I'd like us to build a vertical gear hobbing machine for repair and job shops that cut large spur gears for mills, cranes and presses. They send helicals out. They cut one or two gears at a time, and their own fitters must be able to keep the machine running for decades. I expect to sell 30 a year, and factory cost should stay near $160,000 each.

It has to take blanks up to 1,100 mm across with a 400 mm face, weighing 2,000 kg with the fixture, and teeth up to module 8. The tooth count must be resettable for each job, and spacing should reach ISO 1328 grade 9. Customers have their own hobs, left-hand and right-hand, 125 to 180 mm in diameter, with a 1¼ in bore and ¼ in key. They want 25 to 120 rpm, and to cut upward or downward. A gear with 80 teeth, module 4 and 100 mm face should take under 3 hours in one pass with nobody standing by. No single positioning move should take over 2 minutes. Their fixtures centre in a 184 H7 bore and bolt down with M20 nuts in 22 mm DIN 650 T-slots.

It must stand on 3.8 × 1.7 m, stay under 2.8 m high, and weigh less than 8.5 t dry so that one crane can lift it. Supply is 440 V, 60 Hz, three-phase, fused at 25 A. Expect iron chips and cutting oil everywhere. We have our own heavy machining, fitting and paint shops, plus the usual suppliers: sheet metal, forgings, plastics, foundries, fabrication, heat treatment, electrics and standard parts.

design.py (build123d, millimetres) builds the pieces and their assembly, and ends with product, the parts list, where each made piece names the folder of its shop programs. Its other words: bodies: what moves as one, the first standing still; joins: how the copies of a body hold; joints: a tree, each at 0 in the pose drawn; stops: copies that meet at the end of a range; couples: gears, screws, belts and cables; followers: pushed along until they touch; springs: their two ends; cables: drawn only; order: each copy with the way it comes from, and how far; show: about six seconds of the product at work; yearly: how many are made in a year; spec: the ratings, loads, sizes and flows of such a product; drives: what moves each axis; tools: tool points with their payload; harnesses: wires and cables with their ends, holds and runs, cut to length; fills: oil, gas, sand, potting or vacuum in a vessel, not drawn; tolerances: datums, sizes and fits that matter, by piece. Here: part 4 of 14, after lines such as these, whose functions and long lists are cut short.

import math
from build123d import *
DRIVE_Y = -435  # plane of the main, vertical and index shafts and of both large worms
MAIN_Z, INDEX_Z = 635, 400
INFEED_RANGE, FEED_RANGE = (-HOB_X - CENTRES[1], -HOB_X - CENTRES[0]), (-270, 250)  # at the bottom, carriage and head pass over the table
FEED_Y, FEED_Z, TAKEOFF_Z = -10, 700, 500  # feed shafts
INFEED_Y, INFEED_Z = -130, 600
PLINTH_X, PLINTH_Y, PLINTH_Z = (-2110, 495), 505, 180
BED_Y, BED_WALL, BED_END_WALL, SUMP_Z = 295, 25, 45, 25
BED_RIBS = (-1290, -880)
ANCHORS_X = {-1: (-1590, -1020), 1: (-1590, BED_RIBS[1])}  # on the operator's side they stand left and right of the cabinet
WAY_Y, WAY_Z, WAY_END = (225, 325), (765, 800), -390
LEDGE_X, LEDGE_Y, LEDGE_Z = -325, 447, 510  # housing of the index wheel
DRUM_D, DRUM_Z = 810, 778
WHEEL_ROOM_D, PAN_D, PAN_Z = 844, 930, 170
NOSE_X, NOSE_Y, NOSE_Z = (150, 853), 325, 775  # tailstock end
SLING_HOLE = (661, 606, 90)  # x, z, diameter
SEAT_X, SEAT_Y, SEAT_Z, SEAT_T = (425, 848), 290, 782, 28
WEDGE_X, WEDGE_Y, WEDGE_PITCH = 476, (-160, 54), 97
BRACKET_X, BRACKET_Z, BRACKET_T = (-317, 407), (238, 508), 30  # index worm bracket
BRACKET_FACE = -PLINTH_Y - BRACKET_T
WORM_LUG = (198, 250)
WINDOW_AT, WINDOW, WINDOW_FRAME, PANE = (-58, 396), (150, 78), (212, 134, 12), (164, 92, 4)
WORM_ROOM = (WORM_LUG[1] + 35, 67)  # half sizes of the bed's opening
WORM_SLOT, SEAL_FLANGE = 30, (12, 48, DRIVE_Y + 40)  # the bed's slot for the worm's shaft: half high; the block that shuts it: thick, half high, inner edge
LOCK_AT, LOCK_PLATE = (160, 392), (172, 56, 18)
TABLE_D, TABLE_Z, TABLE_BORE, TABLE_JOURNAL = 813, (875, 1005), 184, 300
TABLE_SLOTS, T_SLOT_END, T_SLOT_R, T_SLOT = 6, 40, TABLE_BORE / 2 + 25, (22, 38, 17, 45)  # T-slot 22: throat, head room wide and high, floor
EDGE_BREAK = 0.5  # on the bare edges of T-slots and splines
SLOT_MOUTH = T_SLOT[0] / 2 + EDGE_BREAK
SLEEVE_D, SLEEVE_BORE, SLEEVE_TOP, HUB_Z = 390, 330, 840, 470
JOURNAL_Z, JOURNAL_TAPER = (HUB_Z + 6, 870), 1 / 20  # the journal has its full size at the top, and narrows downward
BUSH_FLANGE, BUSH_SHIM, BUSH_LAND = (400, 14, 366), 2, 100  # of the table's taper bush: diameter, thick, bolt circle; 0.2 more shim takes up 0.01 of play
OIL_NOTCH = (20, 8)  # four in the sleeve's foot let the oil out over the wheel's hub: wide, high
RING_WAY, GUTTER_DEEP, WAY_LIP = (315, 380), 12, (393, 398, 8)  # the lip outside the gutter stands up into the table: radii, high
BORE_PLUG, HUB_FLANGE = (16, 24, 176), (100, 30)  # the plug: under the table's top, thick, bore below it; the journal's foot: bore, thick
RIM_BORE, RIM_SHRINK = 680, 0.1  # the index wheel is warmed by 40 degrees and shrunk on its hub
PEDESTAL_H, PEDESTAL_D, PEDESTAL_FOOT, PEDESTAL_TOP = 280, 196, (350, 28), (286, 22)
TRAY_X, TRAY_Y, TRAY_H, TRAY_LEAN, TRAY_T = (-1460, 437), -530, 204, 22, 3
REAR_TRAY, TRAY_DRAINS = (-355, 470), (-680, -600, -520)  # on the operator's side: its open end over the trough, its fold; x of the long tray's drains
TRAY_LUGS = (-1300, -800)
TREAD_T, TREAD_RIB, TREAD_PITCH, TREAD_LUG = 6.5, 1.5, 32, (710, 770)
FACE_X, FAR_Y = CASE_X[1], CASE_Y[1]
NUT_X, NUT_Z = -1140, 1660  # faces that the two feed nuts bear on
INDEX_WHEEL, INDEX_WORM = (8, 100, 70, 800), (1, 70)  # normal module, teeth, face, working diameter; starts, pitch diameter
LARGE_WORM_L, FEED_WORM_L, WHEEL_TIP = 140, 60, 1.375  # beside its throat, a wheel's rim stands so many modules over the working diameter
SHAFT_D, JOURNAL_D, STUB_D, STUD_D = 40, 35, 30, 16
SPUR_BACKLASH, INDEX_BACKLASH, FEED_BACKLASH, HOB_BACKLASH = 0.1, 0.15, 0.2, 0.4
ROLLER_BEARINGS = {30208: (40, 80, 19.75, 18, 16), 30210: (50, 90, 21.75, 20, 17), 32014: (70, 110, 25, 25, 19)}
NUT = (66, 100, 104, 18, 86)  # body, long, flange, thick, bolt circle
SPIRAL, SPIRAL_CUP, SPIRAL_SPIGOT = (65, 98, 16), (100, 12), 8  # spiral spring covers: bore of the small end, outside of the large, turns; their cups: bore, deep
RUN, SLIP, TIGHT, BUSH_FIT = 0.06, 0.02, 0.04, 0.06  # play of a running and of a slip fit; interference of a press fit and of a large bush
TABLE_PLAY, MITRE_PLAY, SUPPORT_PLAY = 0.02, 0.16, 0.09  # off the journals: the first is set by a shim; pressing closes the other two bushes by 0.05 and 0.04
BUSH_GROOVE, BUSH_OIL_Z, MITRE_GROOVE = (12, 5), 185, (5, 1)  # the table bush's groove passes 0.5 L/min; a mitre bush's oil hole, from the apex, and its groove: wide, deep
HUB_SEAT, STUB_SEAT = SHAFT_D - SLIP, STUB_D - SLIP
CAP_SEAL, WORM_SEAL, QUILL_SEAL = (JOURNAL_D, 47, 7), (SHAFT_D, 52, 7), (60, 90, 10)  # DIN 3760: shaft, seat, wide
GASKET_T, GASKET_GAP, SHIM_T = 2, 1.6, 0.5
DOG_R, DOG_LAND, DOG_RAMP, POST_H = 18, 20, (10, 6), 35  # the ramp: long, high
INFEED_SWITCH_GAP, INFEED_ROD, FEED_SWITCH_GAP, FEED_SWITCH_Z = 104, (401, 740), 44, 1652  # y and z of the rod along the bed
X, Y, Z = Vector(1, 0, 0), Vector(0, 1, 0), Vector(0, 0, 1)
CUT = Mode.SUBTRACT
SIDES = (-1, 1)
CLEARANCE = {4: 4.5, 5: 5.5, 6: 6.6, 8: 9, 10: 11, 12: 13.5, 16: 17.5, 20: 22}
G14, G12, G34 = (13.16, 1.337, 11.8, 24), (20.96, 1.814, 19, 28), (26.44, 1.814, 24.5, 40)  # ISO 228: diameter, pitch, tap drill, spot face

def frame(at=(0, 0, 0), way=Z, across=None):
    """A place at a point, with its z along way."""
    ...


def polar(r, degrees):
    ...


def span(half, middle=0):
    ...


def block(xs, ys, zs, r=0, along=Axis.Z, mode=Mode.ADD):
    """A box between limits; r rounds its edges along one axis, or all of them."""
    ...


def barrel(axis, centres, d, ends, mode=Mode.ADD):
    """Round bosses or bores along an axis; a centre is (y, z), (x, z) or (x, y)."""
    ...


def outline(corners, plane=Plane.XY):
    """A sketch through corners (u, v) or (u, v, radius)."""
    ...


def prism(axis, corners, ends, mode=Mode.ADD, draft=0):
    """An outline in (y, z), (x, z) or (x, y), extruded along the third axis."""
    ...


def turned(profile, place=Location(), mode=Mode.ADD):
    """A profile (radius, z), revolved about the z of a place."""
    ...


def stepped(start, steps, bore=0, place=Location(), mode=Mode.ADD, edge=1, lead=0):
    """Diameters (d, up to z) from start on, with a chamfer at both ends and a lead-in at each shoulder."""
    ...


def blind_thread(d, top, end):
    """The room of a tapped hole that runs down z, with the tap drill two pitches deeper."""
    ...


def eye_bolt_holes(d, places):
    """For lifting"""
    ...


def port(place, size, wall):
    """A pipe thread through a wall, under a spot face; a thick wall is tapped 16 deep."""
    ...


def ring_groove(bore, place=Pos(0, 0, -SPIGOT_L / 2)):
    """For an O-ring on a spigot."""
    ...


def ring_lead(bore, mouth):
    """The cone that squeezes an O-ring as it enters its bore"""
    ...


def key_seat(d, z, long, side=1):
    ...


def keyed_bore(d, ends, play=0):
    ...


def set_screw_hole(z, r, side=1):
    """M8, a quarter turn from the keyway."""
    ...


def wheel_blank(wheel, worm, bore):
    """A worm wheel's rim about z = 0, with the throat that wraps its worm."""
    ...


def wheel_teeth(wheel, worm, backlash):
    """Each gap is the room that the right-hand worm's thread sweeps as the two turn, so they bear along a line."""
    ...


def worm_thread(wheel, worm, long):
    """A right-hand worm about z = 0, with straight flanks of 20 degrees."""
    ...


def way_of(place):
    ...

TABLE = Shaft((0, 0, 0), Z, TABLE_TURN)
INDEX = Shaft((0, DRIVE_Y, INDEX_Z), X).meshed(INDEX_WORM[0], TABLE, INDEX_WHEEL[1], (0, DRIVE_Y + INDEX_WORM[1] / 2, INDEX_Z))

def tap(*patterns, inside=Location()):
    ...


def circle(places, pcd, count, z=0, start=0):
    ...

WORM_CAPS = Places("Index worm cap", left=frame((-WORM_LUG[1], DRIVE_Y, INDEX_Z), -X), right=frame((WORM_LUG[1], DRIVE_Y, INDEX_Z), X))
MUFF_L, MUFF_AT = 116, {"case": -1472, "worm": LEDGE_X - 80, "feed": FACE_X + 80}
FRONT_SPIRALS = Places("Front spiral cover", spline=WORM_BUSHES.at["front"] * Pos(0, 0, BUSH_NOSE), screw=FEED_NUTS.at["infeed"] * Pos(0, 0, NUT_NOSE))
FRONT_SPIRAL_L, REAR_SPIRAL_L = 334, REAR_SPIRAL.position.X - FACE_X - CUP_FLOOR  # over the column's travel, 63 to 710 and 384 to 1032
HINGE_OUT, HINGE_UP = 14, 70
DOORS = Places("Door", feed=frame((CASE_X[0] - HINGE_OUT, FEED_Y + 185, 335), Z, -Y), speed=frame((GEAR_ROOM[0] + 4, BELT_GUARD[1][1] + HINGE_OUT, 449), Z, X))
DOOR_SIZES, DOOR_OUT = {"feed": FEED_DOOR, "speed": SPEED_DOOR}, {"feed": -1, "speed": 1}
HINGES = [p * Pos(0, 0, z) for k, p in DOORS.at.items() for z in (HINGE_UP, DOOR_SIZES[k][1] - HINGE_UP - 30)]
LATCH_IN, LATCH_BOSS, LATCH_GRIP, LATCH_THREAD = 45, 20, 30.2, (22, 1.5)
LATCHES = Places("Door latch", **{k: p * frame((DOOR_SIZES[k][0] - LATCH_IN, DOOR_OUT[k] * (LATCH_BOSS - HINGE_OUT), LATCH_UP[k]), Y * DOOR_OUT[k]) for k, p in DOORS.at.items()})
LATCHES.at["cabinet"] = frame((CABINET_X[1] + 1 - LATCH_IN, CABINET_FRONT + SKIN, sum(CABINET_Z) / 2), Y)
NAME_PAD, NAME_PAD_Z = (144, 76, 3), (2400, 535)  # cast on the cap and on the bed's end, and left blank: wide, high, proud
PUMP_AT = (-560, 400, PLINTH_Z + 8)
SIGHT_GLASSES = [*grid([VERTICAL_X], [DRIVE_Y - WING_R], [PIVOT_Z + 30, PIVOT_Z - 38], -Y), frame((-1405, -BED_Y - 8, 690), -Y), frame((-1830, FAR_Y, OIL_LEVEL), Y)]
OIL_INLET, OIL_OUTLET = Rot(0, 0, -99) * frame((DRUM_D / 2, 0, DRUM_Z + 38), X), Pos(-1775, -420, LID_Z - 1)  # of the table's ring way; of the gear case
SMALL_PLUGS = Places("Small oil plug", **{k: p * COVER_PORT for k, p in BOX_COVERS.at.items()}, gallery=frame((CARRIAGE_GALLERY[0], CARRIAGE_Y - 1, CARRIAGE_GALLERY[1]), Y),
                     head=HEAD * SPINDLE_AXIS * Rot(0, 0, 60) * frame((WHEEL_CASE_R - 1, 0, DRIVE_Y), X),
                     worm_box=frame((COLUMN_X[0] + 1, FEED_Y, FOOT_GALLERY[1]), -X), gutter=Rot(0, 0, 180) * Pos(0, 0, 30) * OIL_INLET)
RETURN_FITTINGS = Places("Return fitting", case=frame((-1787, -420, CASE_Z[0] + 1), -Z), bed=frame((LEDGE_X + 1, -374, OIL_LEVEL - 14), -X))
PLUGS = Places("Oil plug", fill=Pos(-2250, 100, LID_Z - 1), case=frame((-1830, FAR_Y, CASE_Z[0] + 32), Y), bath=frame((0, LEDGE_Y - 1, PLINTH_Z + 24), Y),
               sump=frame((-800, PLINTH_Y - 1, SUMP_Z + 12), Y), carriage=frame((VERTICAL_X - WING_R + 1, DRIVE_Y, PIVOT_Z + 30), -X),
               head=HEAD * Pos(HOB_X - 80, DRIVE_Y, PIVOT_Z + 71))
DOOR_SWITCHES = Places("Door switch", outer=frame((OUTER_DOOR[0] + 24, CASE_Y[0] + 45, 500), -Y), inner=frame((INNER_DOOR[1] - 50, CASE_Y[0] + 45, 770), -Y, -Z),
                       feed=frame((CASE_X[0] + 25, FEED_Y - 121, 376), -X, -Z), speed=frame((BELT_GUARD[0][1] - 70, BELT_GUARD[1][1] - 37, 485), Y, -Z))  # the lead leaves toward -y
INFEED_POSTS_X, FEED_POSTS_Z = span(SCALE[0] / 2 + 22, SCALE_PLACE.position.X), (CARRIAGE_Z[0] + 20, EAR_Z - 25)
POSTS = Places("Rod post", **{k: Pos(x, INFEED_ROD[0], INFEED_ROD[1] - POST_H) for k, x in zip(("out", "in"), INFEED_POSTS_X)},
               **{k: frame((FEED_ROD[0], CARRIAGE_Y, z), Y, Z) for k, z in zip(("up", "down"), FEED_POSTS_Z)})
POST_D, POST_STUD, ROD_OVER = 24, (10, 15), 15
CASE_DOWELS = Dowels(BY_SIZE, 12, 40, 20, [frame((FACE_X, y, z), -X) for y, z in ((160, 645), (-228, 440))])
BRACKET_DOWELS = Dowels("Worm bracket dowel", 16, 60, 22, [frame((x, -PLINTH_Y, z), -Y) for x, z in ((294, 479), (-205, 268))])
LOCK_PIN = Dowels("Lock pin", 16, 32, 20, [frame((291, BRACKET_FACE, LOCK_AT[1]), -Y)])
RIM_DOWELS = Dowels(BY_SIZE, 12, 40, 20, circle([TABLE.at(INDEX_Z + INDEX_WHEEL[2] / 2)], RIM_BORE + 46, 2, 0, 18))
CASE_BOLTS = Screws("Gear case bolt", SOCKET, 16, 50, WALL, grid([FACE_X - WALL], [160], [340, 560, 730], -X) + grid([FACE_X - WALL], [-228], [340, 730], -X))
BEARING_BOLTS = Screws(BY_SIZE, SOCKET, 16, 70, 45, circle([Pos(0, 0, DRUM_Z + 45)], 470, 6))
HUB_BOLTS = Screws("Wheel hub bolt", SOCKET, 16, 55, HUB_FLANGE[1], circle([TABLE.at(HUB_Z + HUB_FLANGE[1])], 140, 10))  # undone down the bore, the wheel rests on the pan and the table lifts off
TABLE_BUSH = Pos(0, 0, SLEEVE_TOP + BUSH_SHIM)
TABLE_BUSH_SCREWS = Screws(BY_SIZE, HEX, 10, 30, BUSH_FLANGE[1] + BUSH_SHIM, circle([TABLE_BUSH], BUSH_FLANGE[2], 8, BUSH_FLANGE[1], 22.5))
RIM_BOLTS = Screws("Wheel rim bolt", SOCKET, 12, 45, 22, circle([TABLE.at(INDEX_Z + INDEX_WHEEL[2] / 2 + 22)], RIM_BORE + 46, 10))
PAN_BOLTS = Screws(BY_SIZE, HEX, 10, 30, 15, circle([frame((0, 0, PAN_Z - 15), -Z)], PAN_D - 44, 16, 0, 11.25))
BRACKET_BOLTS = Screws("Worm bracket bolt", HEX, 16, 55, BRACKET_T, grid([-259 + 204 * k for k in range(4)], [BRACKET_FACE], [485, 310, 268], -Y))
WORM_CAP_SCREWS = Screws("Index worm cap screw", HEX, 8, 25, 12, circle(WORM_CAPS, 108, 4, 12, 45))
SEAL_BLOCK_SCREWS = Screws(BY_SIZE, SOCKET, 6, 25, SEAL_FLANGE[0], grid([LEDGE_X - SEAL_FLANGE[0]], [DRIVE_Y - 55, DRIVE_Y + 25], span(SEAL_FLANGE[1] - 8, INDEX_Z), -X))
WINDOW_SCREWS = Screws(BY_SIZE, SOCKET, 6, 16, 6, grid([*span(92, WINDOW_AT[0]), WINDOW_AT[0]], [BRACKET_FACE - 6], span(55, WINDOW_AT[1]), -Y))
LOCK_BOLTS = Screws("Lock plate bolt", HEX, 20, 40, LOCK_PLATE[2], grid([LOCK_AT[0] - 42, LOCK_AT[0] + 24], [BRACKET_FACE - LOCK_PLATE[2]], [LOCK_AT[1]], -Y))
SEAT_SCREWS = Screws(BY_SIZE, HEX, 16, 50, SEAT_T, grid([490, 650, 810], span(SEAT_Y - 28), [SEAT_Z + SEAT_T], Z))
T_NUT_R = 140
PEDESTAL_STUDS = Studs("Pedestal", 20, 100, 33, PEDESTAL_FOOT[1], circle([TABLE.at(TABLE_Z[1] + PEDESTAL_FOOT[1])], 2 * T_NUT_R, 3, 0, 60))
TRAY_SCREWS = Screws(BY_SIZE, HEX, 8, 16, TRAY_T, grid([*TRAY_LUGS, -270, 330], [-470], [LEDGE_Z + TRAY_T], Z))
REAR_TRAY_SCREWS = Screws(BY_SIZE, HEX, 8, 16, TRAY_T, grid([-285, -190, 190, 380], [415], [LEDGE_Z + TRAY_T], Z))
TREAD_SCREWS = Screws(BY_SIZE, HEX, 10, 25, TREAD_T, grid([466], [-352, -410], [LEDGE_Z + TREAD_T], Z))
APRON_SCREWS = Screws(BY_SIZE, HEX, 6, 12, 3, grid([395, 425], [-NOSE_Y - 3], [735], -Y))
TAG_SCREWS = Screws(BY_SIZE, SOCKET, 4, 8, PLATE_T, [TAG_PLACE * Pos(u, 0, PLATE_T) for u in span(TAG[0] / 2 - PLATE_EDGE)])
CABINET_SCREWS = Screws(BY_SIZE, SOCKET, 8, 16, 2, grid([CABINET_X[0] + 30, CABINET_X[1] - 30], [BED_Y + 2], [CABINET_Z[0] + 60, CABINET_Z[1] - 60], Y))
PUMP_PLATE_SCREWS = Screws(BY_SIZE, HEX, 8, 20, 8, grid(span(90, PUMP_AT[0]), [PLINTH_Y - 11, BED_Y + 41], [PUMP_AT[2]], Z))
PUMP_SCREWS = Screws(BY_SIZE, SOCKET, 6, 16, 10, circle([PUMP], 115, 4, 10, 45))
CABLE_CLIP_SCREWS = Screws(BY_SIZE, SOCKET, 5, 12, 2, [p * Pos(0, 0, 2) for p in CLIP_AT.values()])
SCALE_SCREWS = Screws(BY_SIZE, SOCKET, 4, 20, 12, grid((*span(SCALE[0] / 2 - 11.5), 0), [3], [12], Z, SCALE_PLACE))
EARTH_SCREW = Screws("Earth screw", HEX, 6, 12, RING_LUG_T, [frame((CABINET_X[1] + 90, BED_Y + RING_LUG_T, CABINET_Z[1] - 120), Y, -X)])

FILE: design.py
# ================================================================ bed and table
def post_holes(*wheres):
    add([blind_thread(POST_STUD[0], 0, -POST_STUD[1] - 2).moved(POSTS.at[k]) for k in wheres], mode=CUT)


def name_pad(x, z):
    wide, high, proud = NAME_PAD
    block((x, x + proud), span(wide / 2), span(high / 2, z), 6, Axis.X)

def make_bed():
    inner, corner, band = BED_Y - BED_WALL, (BRACKET_X[1], PLINTH_X[1]), LEDGE_Z - 135
    with BuildPart() as bed:
        block(PLINTH_X, span(PLINTH_Y), (0, PLINTH_Z), 25)
        fillet(bed.edges().group_by(Axis.Z)[-1], 10)
        block(corner, (-PLINTH_Y, -BED_Y), (0, PLINTH_Z), mode=CUT)
        with BuildPart() as cove:  # the plinth sweeps up into the ledge beside the worm bracket
            prism("x", [(-PLINTH_Y, 0), (-PLINTH_Y, 70, 120), (-LEDGE_Y, 240, 400), (-LEDGE_Y, band), (-BED_Y, band), (-BED_Y, 0)], corner)
            fillet([edge for edge in cove.edges().group_by(Axis.X)[-1] if edge.center().Y < 1 - LEDGE_Y], 35)
        block(span(110, PUMP_AT[0]), (PLINTH_Y - 22, PLINTH_Y), (PLINTH_Z - 25, PLINTH_Z))
        for s in SIDES:  # oil troughs
            block((FACE_X - 60, LEDGE_X), (s * BED_Y, s * (PLINTH_Y - 22)), (SUMP_Z, PLINTH_Z), 25, mode=CUT)
        block((FACE_X, 0), span(BED_Y), (0, WAY_Z[0]))
        block((FACE_X, WAY_END), span(WAY_Y[1]), WAY_Z)
        blend = [(corner[1], NOSE_Y, 20), (corner[1] + 40, NOSE_Y)]
        prism("z", [(LEDGE_X, -LEDGE_Y), (LEDGE_X, LEDGE_Y, 35), (corner[1], LEDGE_Y, 35), *blend, *[(x, -y, *r) for x, y, *r in blend[::-1]],
                    (corner[1], 60 - LEDGE_Y), (corner[0], 60 - LEDGE_Y), (corner[0], -LEDGE_Y)], (0, LEDGE_Z))
        block((LEDGE_X, BRACKET_X[1]), (-PLINTH_Y, -BED_Y), (0, LEDGE_Z))
        block((BRACKET_X[1] - 40, PLINTH_X[1]), (-LEDGE_Y - 28, -BED_Y), (band, LEDGE_Z), 35)
        for xs in ((BRACKET_X[0], BRACKET_X[0] + 110), (BRACKET_X[1] - 98, BRACKET_X[1] + 12)):  # rests of the worm bracket
            block(xs, (BRACKET_FACE, -LEDGE_Y), (BRACKET_Z[0] - 24, BRACKET_Z[0]), 6)
        barrel("z", (0, 0), DRUM_D, (LEDGE_Z, DRUM_Z))
        block(NOSE_X, span(NOSE_Y), (-40, NOSE_Z), 24, None)
        block(NOSE_X, span(NOSE_Y), (-40, 0), mode=CUT)
        block(SEAT_X, span(SEAT_Y), (NOSE_Z - 24, SEAT_Z), 8)
        name_pad(NOSE_X[1], NAME_PAD_Z[1])
        # rooms
        with BuildSketch(Plane.XY.offset(SUMP_Z)):
            add(outline([(FACE_X + BED_END_WALL, -inner, 20), (-300, -inner), (-300, inner), (FACE_X + BED_END_WALL, inner, 20)]))
            Circle(PAN_D / 2 + BED_WALL, mode=CUT)
        extrude(amount=LEDGE_Z - SUMP_Z, mode=CUT)
        for half, zs in ((inner, (LEDGE_Z, WAY_Z[0] - 25)), (WAY_Y[0], (LEDGE_Z, WAY_Z[1]))):
            with BuildSketch(Plane.XY.offset(zs[0])):
                add(outline([(FACE_X + BED_END_WALL, -half, 20), (-300, -half), (-300, half), (FACE_X + BED_END_WALL, half, 20)]))
                Circle(DRUM_D / 2, mode=CUT)
            extrude(amount=zs[1] - zs[0], mode=CUT)
        block((FACE_X, FACE_X + BED_END_WALL), (INFEED_Y - 76, FEED_Y + 120), (420, WAY_Z[1] + 30), 25, Axis.X, CUT)
        for x in BED_RIBS:
            block(span(10, x), span(inner), (SUMP_Z, LEDGE_Z))
            block(span(10, x), span(150), (SUMP_Z + 15, 380), 50, Axis.X, CUT)
        for xs in ((-1520, -1340), (-1265, -1105), (-785, -595)):  # oil runs back to the sump
            block(xs, span(BED_Y), (60, 178), 45, Axis.Y, CUT)
        barrel("z", (0, 0), DRUM_D + 30, (DRUM_Z, WAY_Z[1]), CUT)
        for x, s in zip((NUT_X - NUT[1] + INFEED_RANGE[0], NUT_X + INFEED_RANGE[1]), SIDES):  # end stops of the column
            block((x, x + s * 40), (-WAY_Y[0], INFEED_Y - 50), (WAY_Z[0] - 20, WAY_Z[1] - 8))
        for s in SIDES:
            for x, y in ((FACE_X - 85, PLINTH_Y - BED_WALL), (FACE_X + 10, inner)):
                block((PLINTH_X[0] + BED_WALL, x), (s * 12, s * y), (0, PLINTH_Z - BED_WALL), 25, mode=CUT)
        turned([(0, 0), (PAN_D / 2, 0), (PAN_D / 2, PAN_Z), (WHEEL_ROOM_D / 2, PAN_Z), (WHEEL_ROOM_D / 2, LEDGE_Z - 30), (DRUM_D / 2 - 30, LEDGE_Z - 30),
                (DRUM_D / 2 - 30, DRUM_Z - 40, 20), (SLEEVE_D / 2, DRUM_Z - 40), (SLEEVE_D / 2, DRUM_Z), (0, DRUM_Z)], mode=CUT)
        with BuildPart(mode=CUT):  # cored from below, round the index wheel's housing
            block((WORM_ROOM[0] + BED_WALL, NOSE_X[1] - BED_WALL), span(NOSE_Y - BED_WALL), (0, NOSE_Z - 30), 20)
            block((WORM_ROOM[0] + BED_WALL, PLINTH_X[1] - BED_WALL), span(LEDGE_Y - BED_WALL), (0, LEDGE_Z - 32), 20)
            prism("x", [(BED_WALL - PLINTH_Y, 0), (BED_WALL - PLINTH_Y, 66), (BED_WALL - LEDGE_Y + 2, 240), (0, 240), (0, PLINTH_Z - BED_WALL),
                        (PLINTH_Y - BED_WALL, PLINTH_Z - BED_WALL), (PLINTH_Y - BED_WALL, 0)], (corner[0] - 2 * BED_WALL, corner[1] - BED_WALL))
            for xs in ((LEDGE_X + BED_WALL, -110), (110, corner[0] - BED_WALL)):
                block([math.copysign(max(abs(x), 200), x) for x in xs], span(PLINTH_Y - BED_WALL), (0, PLINTH_Z - BED_WALL), 12)
                block(xs, (38 - PLINTH_Y, 0), (0, INDEX_Z - WORM_ROOM[1] - BED_WALL), 12)
            stepped(0, [(PAN_D + 2 * BED_WALL, PAN_Z + 30), (WHEEL_ROOM_D + 2 * BED_WALL, LEDGE_Z - 5), (DRUM_D, DRUM_Z)], mode=CUT)
        barrel("z", [(s * 240, LEDGE_Y - BED_WALL - 50) for s in SIDES], 100, (PAN_Z + 30, LEDGE_Z - 30), CUT)
        block((SEAT_X[0] + 100, SEAT_X[1] - 70), span(SEAT_Y - 80), (NOSE_Z - 30, SEAT_Z), 40, mode=CUT)
        barrel("y", SLING_HOLE[:2], SLING_HOLE[2], span(NOSE_Y), CUT)
        block((NOSE_X[1] - 12, NOSE_X[1]), span(45), (-10, 42), 8, Axis.X, CUT)  # pinch bar notch
        for s in SIDES:  # anchor pockets and bosses
            block((665, NOSE_X[1] - 20), (s * (NOSE_Y - 105), s * (NOSE_Y - 20)), (0, 165))
            prism("y", [(688, 45, 8), (810, 45, 8), (808, 135, 35), (692, 142, 20)], (s * (NOSE_Y - 85), s * NOSE_Y), CUT)
            barrel("z", (750, s * (NOSE_Y - 48)), 26, (0, 46), CUT)
            anchors = [(x, s * (BED_Y + 30)) for x in ANCHORS_X[s]]
            barrel("z", anchors, 84, (SUMP_Z, PLINTH_Z + 15))
            barrel("z", anchors, 26, (0, PLINTH_Z + 15), CUT)
            block((-1607, -1550), (s * (PLINTH_Y - 12), s * PLINTH_Y), (-10, 42), 8, Axis.Y, CUT)  # pinch bar notch
            for xs in ((-1236, -1115), (-530, -495), (428, 468)):  # levelling pads
                block(xs, (s * (PLINTH_Y - 10), s * (PLINTH_Y + 8)), (0, 40), 4)
        turned([(0, 250), (70, 250), (125, 300, 30), (125, 335), (0, 335)], Pos(-1460, -BED_Y + 45, 0))  # swell under the shafts
        block((-1600, -1320), (-inner, 0), (240, 340), mode=CUT)
        for x in TRAY_LUGS:
            prism("x", [(-BED_Y, LEDGE_Z), (-490, LEDGE_Z), (-490, LEDGE_Z - 28), (-BED_Y, LEDGE_Z - 85)], span(14, x))
        prism("x", [(-NOSE_Y, LEDGE_Z), (-NOSE_Y - 45, LEDGE_Z), (-NOSE_Y - 45, LEDGE_Z - 12), (-NOSE_Y, LEDGE_Z - 30)], TREAD_LUG)  # under the tread plate
        block(span(110, PUMP_AT[0]), (BED_Y, BED_Y + 52), (PLINTH_Z - 25, PLINTH_Z))
        barrel("y", (SIGHT_GLASSES[2].position.X, SIGHT_GLASSES[2].position.Z), 56, (-BED_Y - 8, -BED_Y))
        block(span(WORM_ROOM[0]), (-PLINTH_Y, -360), span(WORM_ROOM[1], INDEX_Z), 12, Axis.Y, CUT)
        block((LEDGE_X, -WORM_LUG[1]), (-PLINTH_Y, DRIVE_Y + WORM_SLOT), span(WORM_SLOT, INDEX_Z), mode=CUT)
        cups = {k: place * Pos(0, 0, FRONT_SPIRAL_L) for k, place in FRONT_SPIRALS.at.items()}  # for the spiral covers, on the drum and on an arm
        block(span(10, cups["screw"].position.X + 10), (-inner, INFEED_Y), span(40, INFEED_Z))
        for place in cups.values():
            stepped(-SPIRAL_CUP[1], [(SPIRAL_CUP[0] + 18, 20)], place=place, edge=0)
            stepped(-SPIRAL_CUP[1], [(SPIRAL_CUP[0] + 1, 0)], place=place, mode=CUT)
        port(SIGHT_GLASSES[2], G34, BED_WALL + 8)
        port(RETURN_FITTINGS.at["bed"], G12, 45)
        port(PLUGS.at["bath"], G12, BED_WALL)
        port(PLUGS.at["sump"], G12, BED_WALL)
        for x in INFEED_POSTS_X:  # lugs of the dog rod
            y, z = INFEED_ROD[0] + 16, INFEED_ROD[1] - POST_H
            prism("x", [(BED_Y, z), (y, z), (y, z - 30, 6), (BED_Y, z - 48)], span(15, x))
        post_holes("out", "in")
        CASE_DOWELS.tight()
        BRACKET_DOWELS.tight()
        tap(CASE_BOLTS, BEARING_BOLTS, PAN_BOLTS, BRACKET_BOLTS, SEAL_BLOCK_SCREWS, SEAT_SCREWS, TRAY_SCREWS, REAR_TRAY_SCREWS, TREAD_SCREWS, APRON_SCREWS, CABINET_SCREWS, PUMP_PLATE_SCREWS, SCALE_SCREWS, CABLE_CLIP_SCREWS, EARTH_SCREW)
    return bed.part


def journal_r(z, play=0):
    return (TABLE_JOURNAL - play - JOURNAL_TAPER * (JOURNAL_Z[1] - z)) / 2


def make_table_bearing():
    """Carries the table on a scraped ring way and centres it in a taper bush; oil from the way's groove fills the moat, runs down the bush and leaves by the notches."""
    r, top, (inner, outer), sleeve = DRUM_D / 2, TABLE_Z[0], RING_WAY, (SLEEVE_D - RUN) / 2
    groove, (lip_in, lip_out, lip), drain = sum(RING_WAY) / 2, WAY_LIP, SMALL_PLUGS.at["gutter"]
    with BuildPart() as bearing:
        turned([(SLEEVE_BORE / 2, HUB_Z + 2), (SLEEVE_BORE / 2 + 2, HUB_Z + 0.1), (sleeve - 2, HUB_Z + 0.1), (sleeve - 2, DRUM_Z - 50), (sleeve, DRUM_Z - 44), (sleeve, DRUM_Z), (r + 2, DRUM_Z),
                (r + 10, top - 8), (r + 2, top - 2), (lip_out, top - 2), (lip_out, top + lip), (lip_in, top + lip), (lip_in, top - GUTTER_DEEP), (outer, top - GUTTER_DEEP),
                (outer, top), (inner, top), (inner, DRUM_Z + 46, 12), (SLEEVE_D / 2 + 10, DRUM_Z + 46, 10), (SLEEVE_D / 2 + 10, SLEEVE_TOP),
                (SLEEVE_BORE / 2 + 2, SLEEVE_TOP), (SLEEVE_BORE / 2, SLEEVE_TOP - 2)])
        for xs, ys in ((span(sleeve), span(OIL_NOTCH[0] / 2)), (span(OIL_NOTCH[0] / 2), span(sleeve))):
            block(xs, ys, (HUB_Z, HUB_Z + OIL_NOTCH[1]), mode=CUT)
        TABLE_BUSH_SCREWS.tap()
        turned([(groove - 4, top - 3), (groove + 4, top - 3), (groove + 4, top), (groove - 4, top)], mode=CUT)
        stepped(groove - r - 4, [(6, -18), (G14[2], -14), (G14[0], 0), (28, 15)], place=OIL_INLET, mode=CUT)
        barrel("z", tuple((OIL_INLET * Pos(0, 0, groove - r)).position)[:2], 5, (OIL_INLET.position.Z, top), CUT)
        stepped(inner - r - 5, [(8, -18), (G14[2], -14), (G14[0], 0), (28, 15)], place=drain, mode=CUT)  # from the gutter back to the moat
        barrel("z", tuple((drain * Pos(0, 0, (outer + lip_in) / 2 - r - 2)).position)[:2], 7, (drain.position.Z, top), CUT)
        BEARING_BOLTS.clear(2)
        eye_bolt_holes(16, circle([Pos(0, 0, DRUM_Z + 46)], 520, 2, 0, 30))
    return bearing.part


def make_table_bush():
    """A push fit in the table bearing, with two lands scraped to the journal's taper; a thicker shim raises it and takes up wear"""
    (flange, thick, pcd), seat, outside, relief = BUSH_FLANGE, TABLE_BUSH.position.Z, SLEEVE_BORE / 2, TABLE_JOURNAL / 2 + BUSH_GROOVE[1]
    low = JOURNAL_Z[0] - seat
    lower, upper = ([(journal_r(seat + z), z) for z in zs] for zs in ((low + BUSH_LAND, low), (thick, thick - BUSH_LAND)))
    with BuildPart() as bush:
        turned([(outside - 2, low), (outside, low + 6), (outside, 0), (flange / 2, 0), (flange / 2, thick), *upper,
                (relief + 1, upper[1][1] - 20), (relief + 1, lower[0][1] + 30), *lower])
        block((0, relief), span(BUSH_GROOVE[0] / 2), (low, thick), mode=CUT)  # oil groove
        barrel("z", [(0, v) for v in span(pcd / 2)], 12, (0, thick), CUT)  # for jack screws and eye bolts
        TABLE_BUSH_SCREWS.clear(inside=TABLE_BUSH)
    return bush.part


def make_table_shim():
    with BuildPart() as shim:
        stepped(0, [(BUSH_FLANGE[0], BUSH_SHIM)], SLEEVE_BORE + 2, edge=0)
        barrel("z", [tuple(place.position)[:2] for place in TABLE_BUSH_SCREWS.places], CLEARANCE[TABLE_BUSH_SCREWS.d], (0, BUSH_SHIM), CUT)
    return shim.part


def make_table():
    (low, top), (throat, room, high, floor), r, (small, journal) = TABLE_Z, T_SLOT, TABLE_D / 2, (journal_r(z, TABLE_PLAY) for z in JOURNAL_Z)
    (lip_in, lip_out, lip), (sunk, plug, bore), (foot, thick) = WAY_LIP, BORE_PLUG, HUB_FLANGE
    under, over, edge = top - floor + 2, top - floor + 5, EDGE_BREAK  # the groove round the rim, just above the slots' floor
    with BuildPart() as table:
        turned([(foot / 2, HUB_Z), (small - 3, HUB_Z), (small, JOURNAL_Z[0]), (journal, JOURNAL_Z[1]), (journal - 1, JOURNAL_Z[1] + 1), (journal - 1, low + 50, 15), (300, low + 50, 15), (300, low),
                (lip_in - 2, low), (lip_in - 2, low + lip + 2), (lip_out + 2, low + lip + 2), (lip_out + 2, low), (r - edge, low), (r, low + edge),
                (r, under - edge), (r - edge, under), (r - 1.5, under), (r - 1.5, over), (r - edge, over), (r, over + edge), (r, top - 2), (r - 2, top), (TABLE_BORE / 2, top),
                (TABLE_BORE / 2, top - sunk - plug), (bore / 2, top - sunk - plug), (bore / 2, HUB_Z + thick), (foot / 2, HUB_Z + thick)])
        ring_lead(TABLE_BORE, Pos(0, 0, top))
        broken = extrude(outline([(0, top - SLOT_MOUTH), (SLOT_MOUTH, top), (-SLOT_MOUTH, top)], Plane.YZ.offset(T_SLOT_R)), r, dir=X, mode=Mode.PRIVATE)
        with PolarLocations(0, TABLE_SLOTS):
            add(broken, mode=CUT)
            with Locations((T_SLOT_R, 0, top - floor)):
                Cylinder(T_SLOT_END / 2, floor, align=(Align.CENTER, Align.CENTER, Align.MIN), mode=CUT)  # the cutter runs out in it
                Box(r, throat, floor, align=(Align.MIN, Align.CENTER, Align.MIN), mode=CUT)
                Box(r, room, high, align=(Align.MIN, Align.CENTER, Align.MIN), mode=CUT)
        HUB_BOLTS.clear(inside=TABLE.place)
    return table.part


def make_bore_plug():
    """Keeps coolant and chips out of the table's bore; a screw draws it, to reach the wheel's bolts"""
    thick = BORE_PLUG[1]
    with BuildPart() as plug:
        stepped(-thick, [(TABLE_BORE - 0.1, 0)])
        ring_groove(TABLE_BORE, Pos(0, 0, -thick / 2))
        add(blind_thread(10, 0, -14), mode=CUT)
    return plug.part


def make_index_wheel_hub():
    seat, r, spigot = INDEX_Z + INDEX_WHEEL[2] / 2, (RIM_BORE + RIM_SHRINK) / 2, (HUB_FLANGE[0] - SLIP) / 2
    with BuildPart() as hub:
        turned([(35, HUB_Z - 40), (170, HUB_Z - 40), (190, seat), (r - 25, seat, 10), (r - 25, seat - 50), (r - 2, seat - 50), (r, seat - 46), (r, seat), (r + 42, seat), (r + 42, seat + 22), (200, seat + 22),
                (190, HUB_Z), (spigot, HUB_Z), (spigot, HUB_Z + 8), (spigot - 2, HUB_Z + 10), (35, HUB_Z + 10)])
        HUB_BOLTS.tap(TABLE.place)
        RIM_BOLTS.clear(inside=TABLE.place)
        RIM_DOWELS.loose(RIM_BOLTS.grip, TABLE.place)
    return hub.part


def make_index_wheel():
    with BuildPart() as wheel:
        add(wheel_blank(INDEX_WHEEL, INDEX_WORM, RIM_BORE))
        RIM_BOLTS.tap(TABLE.at(INDEX_Z))
        RIM_DOWELS.tight(TABLE.at(INDEX_Z))
        wheel_teeth(INDEX_WHEEL, INDEX_WORM, INDEX_BACKLASH)
    return wheel.part


def make_oil_pan():
    """Its stand pipe carries the wheel while the table is off."""
    r, floor, pipe, seat, low = WHEEL_ROOM_D / 2 - 2, INDEX_Z - 75, HUB_Z - 44, PAN_Z - GASKET_GAP, PAN_Z - PAN_BOLTS.grip
    with BuildPart() as pan:
        turned([(TABLE_BORE / 2 - 6, pipe), (TABLE_BORE / 2 + 4, pipe), (TABLE_BORE / 2 + 4, floor, 6), (r - 6, floor, 20), (r, seat), (PAN_D / 2 - 3, seat), (PAN_D / 2 - 3, low), (r - 10, low),
                (r - 16, floor - 10, 10), (TABLE_BORE / 2 - 6, floor - 10)])
        PAN_BOLTS.clear()
    return pan.part


PAN_GASKET = Pos(0, 0, PAN_Z - GASKET_GAP)


def make_pan_gasket():
    with BuildPart() as gasket:
        stepped(0, [(PAN_D - 8, GASKET_T)], WHEEL_ROOM_D + 2, edge=0)
        barrel("z", [tuple(place.position)[:2] for place in PAN_BOLTS.places], CLEARANCE[PAN_BOLTS.d], (0, GASKET_T), CUT)
    return gasket.part


def make_index_worm():
    shoulder = WORM_LUG[1] - 8 - ROLLER_BEARINGS[30210][2]
    with BuildPart() as worm:
        worm_thread(INDEX_WHEEL, INDEX_WORM, LARGE_WORM_L)
        INDEX.steps(MUFF_AT["worm"], [(HUB_SEAT, 6 - WORM_LUG[1]), (50, -shoulder), (60, -125), (49, 125), (60, shoulder), (50, WORM_LUG[1] - 6)])
        key_seat(SHAFT_D, MUFF_AT["worm"] + MUFF_L / 4, 36)
    return worm.part


def make_worm_bracket():
    back = -PLINTH_Y - SHIM_T
    with BuildPart() as bracket:
        block(BRACKET_X, (BRACKET_FACE, back), BRACKET_Z, 6, Axis.Y)
        for s in SIDES:  # bearing lugs
            xs = (s * WORM_LUG[0], s * WORM_LUG[1])
            prism("x", [(back, INDEX_Z - 64), (DRIVE_Y + 64, INDEX_Z - 64, 60), (DRIVE_Y + 64, INDEX_Z + 64, 60), (back, INDEX_Z + 64)], xs)
            barrel("x", (DRIVE_Y, INDEX_Z), ROLLER_BEARINGS[30210][1], xs, CUT)
        block(span(WINDOW[0] / 2, WINDOW_AT[0]), (BRACKET_FACE, back), span(WINDOW[1] / 2, WINDOW_AT[1]), 6, Axis.Y, CUT)
        barrel("y", [(-212, 439), (-212, 361)], 18, (BRACKET_FACE, BRACKET_FACE + 20), CUT)  # for lifting handles and jack screws
        barrel("y", [(350, 398), (54, 492), (-192, 439)], 10, (BRACKET_FACE, BRACKET_FACE + 20), CUT)
        LOCK_PIN.tight()
        BRACKET_DOWELS.loose(BRACKET_T)
        BRACKET_BOLTS.clear()
        LOCK_BOLTS.drill(LOCK_BOLTS.d, (-LOCK_PLATE[2] - BRACKET_T, 0), Location(), None)
        tap(WORM_CAP_SCREWS, WINDOW_SCREWS, TAG_SCREWS)
    return bracket.part


BRACKET_SHIM = frame((0, -PLINTH_Y, 0), -Y)


def make_bracket_shim():
    """Sets the index worm's backlash; it is laid in jointing compound."""
    with BuildPart() as shim:
        block(BRACKET_X, BRACKET_Z, (0, SHIM_T), 6)
        block(span(WORM_ROOM[0]), span(WORM_ROOM[1], INDEX_Z), (0, SHIM_T), 12, mode=CUT)
        barrel("z", [(p.position.X, p.position.Z) for p in BRACKET_BOLTS.places + BRACKET_DOWELS.places], CLEARANCE[BRACKET_BOLTS.d], (0, SHIM_T), CUT)
    return shim.part


SEAL_BLOCK = frame((LEDGE_X, DRIVE_Y, INDEX_Z), -X)


def make_seal_block():
    """Fills the slot through which the worm's shaft goes in, and holds its seal; laid in jointing compound"""
    (thick, half, edge), front, tongue = SEAL_FLANGE, -PLINTH_Y - DRIVE_Y, LEDGE_X + WORM_ROOM[0] + 5
    with BuildPart() as filler:
        block((front, edge - DRIVE_Y), span(half), (0, thick))
        block((front, WORM_SLOT - 0.1), span(WORM_SLOT - 0.05), (tongue, 0))
        stepped(tongue, [(SHAFT_D + 3, thick - WORM_SEAL[2]), (WORM_SEAL[1], thick)], mode=CUT)
        SEAL_BLOCK_SCREWS.clear(inside=SEAL_BLOCK)
    return filler.part


def cap_shim(bore, outside, screws, place):
    """Chosen at assembly to leave a worm's taper bearings 0.02 to 0.05 of float"""
    with BuildPart() as shim:
        stepped(0, [(outside, SHIM_T)], bore + 0.5, edge=0)
        screws.clear(inside=place)
    return shim.part


def make_index_cap_shim():
    return cap_shim(ROLLER_BEARINGS[30210][1], 126, WORM_CAP_SCREWS, WORM_CAPS.at["left"])


def worm_cap(bored):
    thick = WORM_CAP_SCREWS.grip
    with BuildPart() as cap:
        stepped(-8, [(ROLLER_BEARINGS[30210][1] - RUN, SHIM_T), (126, thick)])
        stepped(-8, [(78, 0), (56, thick)] if bored else [(78, 0)], mode=CUT)
        WORM_CAP_SCREWS.clear(inside=WORM_CAPS.at["left"], which=range(4))
    return cap.part


def make_index_worm_cap():
    return worm_cap(True)


def make_index_worm_end_cap():
    return worm_cap(False)


WINDOW_PLACE = frame((WINDOW_AT[0], BRACKET_FACE, WINDOW_AT[1]), -Y)


def make_window_frame():
    wide, high, thick = WINDOW_FRAME
    with BuildPart() as rim:
        block(span(wide / 2), span(high / 2), (0, thick), 5)
        block(span(WINDOW[0] / 2), span(WINDOW[1] / 2), (0, thick), 5, mode=CUT)
        block(span(PANE[0] / 2 + 0.5), span(PANE[1] / 2 + 0.5), (0, GASKET_GAP + PANE[2]), 5, mode=CUT)
        WINDOW_SCREWS.clear(6, WINDOW_PLACE)
    return rim.part


def make_window_pane():
    with BuildPart() as pane:
        block(span(PANE[0] / 2), span(PANE[1] / 2), (0, PANE[2]), 5)
    return pane.part


def make_window_gasket():
    with BuildPart() as gasket:
        block(span(PANE[0] / 2), span(PANE[1] / 2), (0, GASKET_T), 5)
        block(span(WINDOW[0] / 2), span(WINDOW[1] / 2), (0, GASKET_T), 6, mode=CUT)
    return gasket.part


def make_lock_plate():
    with BuildPart() as plate:
        block(span(LOCK_PLATE[0] / 2, LOCK_AT[0]), (BRACKET_FACE - LOCK_PLATE[2], BRACKET_FACE), span(LOCK_PLATE[1] / 2, LOCK_AT[1]), 4, Axis.Y)
        LOCK_BOLTS.clear()
    return plate.part


def make_seat_cover():
    with BuildPart() as cover:
        block(SEAT_X, span(SEAT_Y), (SEAT_Z, SEAT_Z + SEAT_T), 8)
        SEAT_SCREWS.clear()
        barrel("z", (WEDGE_X + 2 * WEDGE_PITCH - 30, 0), 16, (SEAT_Z, SEAT_Z + SEAT_T), CUT)  # for an eye bolt
    return cover.part


def make_pedestal():
    with BuildPart() as pedestal:
        stepped(-12, [(TABLE_BORE - RUN, 0), PEDESTAL_FOOT, (PEDESTAL_D, PEDESTAL_H - PEDESTAL_TOP[1]), (PEDESTAL_TOP[0], PEDESTAL_H)], 140, edge=2, lead=1)
        with BuildSketch():
            with PolarLocations(T_NUT_R + 30, len(PEDESTAL_STUDS.places), 60):
                SlotCenterToCenter(60, CLEARANCE[PEDESTAL_STUDS.d])
        extrude(amount=PEDESTAL_FOOT[1], mode=CUT)
        barrel("z", [polar(120, 30 + 60 * k) for k in range(6)], 13.5, (PEDESTAL_H - PEDESTAL_TOP[1], PEDESTAL_H), CUT)
        with Locations(*[Rot(0, 0, a) * frame((PEDESTAL_TOP[0] / 2, 0, PEDESTAL_H - PEDESTAL_TOP[1] / 2), X) for a in span(5, -62)]):
            Hole(5, 10)
    return pedestal.part


def make_t_nut(d, neck, head, thick, high):
    """DIN 508; the shoulders lie on z = 0."""
    with BuildPart() as nut:
        block(span(head / 2), span(head / 2), (-thick, 0))
        block(span(head / 2), span(neck / 2), (0, high - thick))
        Hole(d / 2)
    return nut.part


def tray(x0, fold):
    """Bedded on the ledge in sealant; its open end lies over the bed's trough."""
    t, z, reach, lean, x1 = TRAY_T, LEDGE_Z, TRAY_H * math.tan(math.radians(TRAY_LEAN)), math.radians(TRAY_LEAN), TRAY_X[1]
    with BuildPart(mode=Mode.PRIVATE) as sheet:
        prism("x", [(-BED_Y - 2, z), (fold, z, 2 * t), (fold - reach, z + TRAY_H), (fold - reach + t * math.cos(lean), z + TRAY_H + t * math.sin(lean)),
                    (fold + t * math.tan(math.pi / 4 - lean / 2), z + t, t), (-BED_Y - 2, z + t)], (x0, x1 - t - 0.5))
        barrel("x", (fold + t / 2, z + t / 4), 6 * t, (x1 - 3 * t, x1), CUT)  # corner relief
        block((x1 - 3 * t, x1), (fold, 0), (z, z + t), mode=CUT)
        prism("y", [(x1 - 4 * t, z), (x1, z, 2 * t), (x1, z + 4 * t), (x1 - t, z + 4 * t), (x1 - t, z + t, t), (x1 - 4 * t, z + t)], (fold + 8, -NOSE_Y - 4))
        prism("x", [(fold - 3, z + 3 * t), (fold - reach, z + TRAY_H), (-NOSE_Y - 4, z + TRAY_H + 20), (-NOSE_Y - 4, z + 3 * t)], (x1 - t, x1))
        barrel("z", (0, 0), DRUM_D + 6, (z, z + t), CUT)
        block((0, x1), (-NOSE_Y - 4, 0), (z, z + t), mode=CUT)
    return sheet.part


def make_splash_tray():
    with BuildPart() as long_tray:
        add(tray(TRAY_X[0], TRAY_Y))
        barrel("z", [(x, -BED_Y - 50) for x in TRAY_DRAINS], 40, (LEDGE_Z, LEDGE_Z + TRAY_T), CUT)
        TRAY_SCREWS.clear()
    return long_tray.part


def make_rear_tray():
    with BuildPart() as short_tray:
        add(tray(REAR_TRAY[0], -REAR_TRAY[1]).mirror(Plane.XZ))
        REAR_TRAY_SCREWS.clear()
    return short_tray.part


def make_tray_apron():
    with BuildPart() as apron:
        prism("y", [(335, LEDGE_Z + 10), (446, LEDGE_Z + 10), (446, 745, 10), (415, 768, 10), (372, 750, 10)], (-NOSE_Y - 3, -NOSE_Y))
        APRON_SCREWS.clear()
    return apron.part


TREAD = [(TRAY_X[1] + 1, -NOSE_Y - 1), (TRAY_X[1] + 1, -PLINTH_Y), (652, -PLINTH_Y, 10), (NOSE_X[1] + 12, -NOSE_Y - 12, 4), (NOSE_X[1] + 12, -NOSE_Y - 1)]


def tread_ribs():
    """Middle and angle of each raised rib."""
    spots = [(TREAD[0][0] + 62 + i * TREAD_PITCH, TREAD[0][1] - 24 - j * TREAD_PITCH, 45 + 90 * (i + j)) for i in range(12) for j in range(5)]
    (xa, ya, _), (xb, yb, _) = TREAD[2:4]
    return [(x, y, a) for x, y, a in spots if y - 22 > ya + (x - xa) * (yb - ya) / (xb - xa)]


def make_tread_plate():
    with BuildPart() as plate:
        prism("z", TREAD, (LEDGE_Z, LEDGE_Z + TREAD_T))
        with BuildSketch(Plane.XY.offset(LEDGE_Z + TREAD_T)):
            with Locations(*[Location((x, y), a) for x, y, a in tread_ribs()]):
                SlotOverall(26, 7)
        extrude(amount=TREAD_RIB)
        TREAD_SCREWS.clear()
    return plate.part

def make_pump_plate():
    with BuildPart() as plate:
        block(span(110, PUMP_AT[0]), (BED_Y + 2, PLINTH_Y + 2), (PLINTH_Z, PUMP_AT[2]), 6)
        barrel("z", PUMP_AT[:2], 100, (PLINTH_Z, PUMP_AT[2]), CUT)
        PUMP_PLATE_SCREWS.clear()
        PUMP_SCREWS.drill(PUMP_SCREWS.d, (-18, -10), Location(), None)
    return plate.part


def make_index_shaft():
    long = MUFF_AT["worm"] - MUFF_AT["case"]
    with BuildPart() as shaft:
        stepped(0, [(HUB_SEAT, MUFF_L + 4), (44, long - MUFF_L - 4), (HUB_SEAT, long)], lead=0.5)  # both muffs slide right onto it, and it lifts out
        for z in (MUFF_L / 4, long - MUFF_L / 4):
            key_seat(SHAFT_D, z, 36)
    return shaft.part


def muff(bore, outside, sides):
    with BuildPart() as sleeve:
        stepped(-MUFF_L / 2, [(outside, MUFF_L / 2)], edge=2)
        keyed_bore(bore, span(MUFF_L / 2))
        for s in sides:
            set_screw_hole(s * MUFF_L / 4, outside / 2)
    return sleeve.part


def make_muff_coupling():
    return muff(SHAFT_D, 62, [1])


def make_feed_coupling():
    return muff(STUB_D, 54, SIDES)


# ================================================================ gear case
def hinge_lugs(which):
    """Two lugs under a door's knuckles."""
    k = list(DOORS.at).index(which)
    for place in HINGES[2 * k:2 * k + 2]:
        out = DOOR_OUT[which]
        extrude(outline([(-11, -out * (HINGE_OUT + 6)), (11, -out * (HINGE_OUT + 6)), (11, out * 11, 10), (-11, out * 11, 10)], Plane(place)), 30, dir=-Z)
        stepped(-30, [(10 - SLIP, 0)], place=place, mode=CUT)


def latch_catch(which):
    """A lip in the doorway, for the latch's tongue."""
    extrude(outline([(22, -25, 6), (LATCH_IN - 2, -25), (LATCH_IN - 2, 25), (22, 25, 6)], Plane(LATCHES.at[which]).offset(-LATCH_BOSS)), 10, dir=-way_of(LATCHES.at[which]))


def switch_lug(which, us, vs, deep):
    """A seat for a door's switch"""
    place = DOOR_SWITCHES.at[which]
    extrude(outline([(us[0], vs[0]), (us[1], vs[0]), (us[1], vs[1]), (us[0], vs[1])], Plane(place)), deep, dir=-way_of(place))
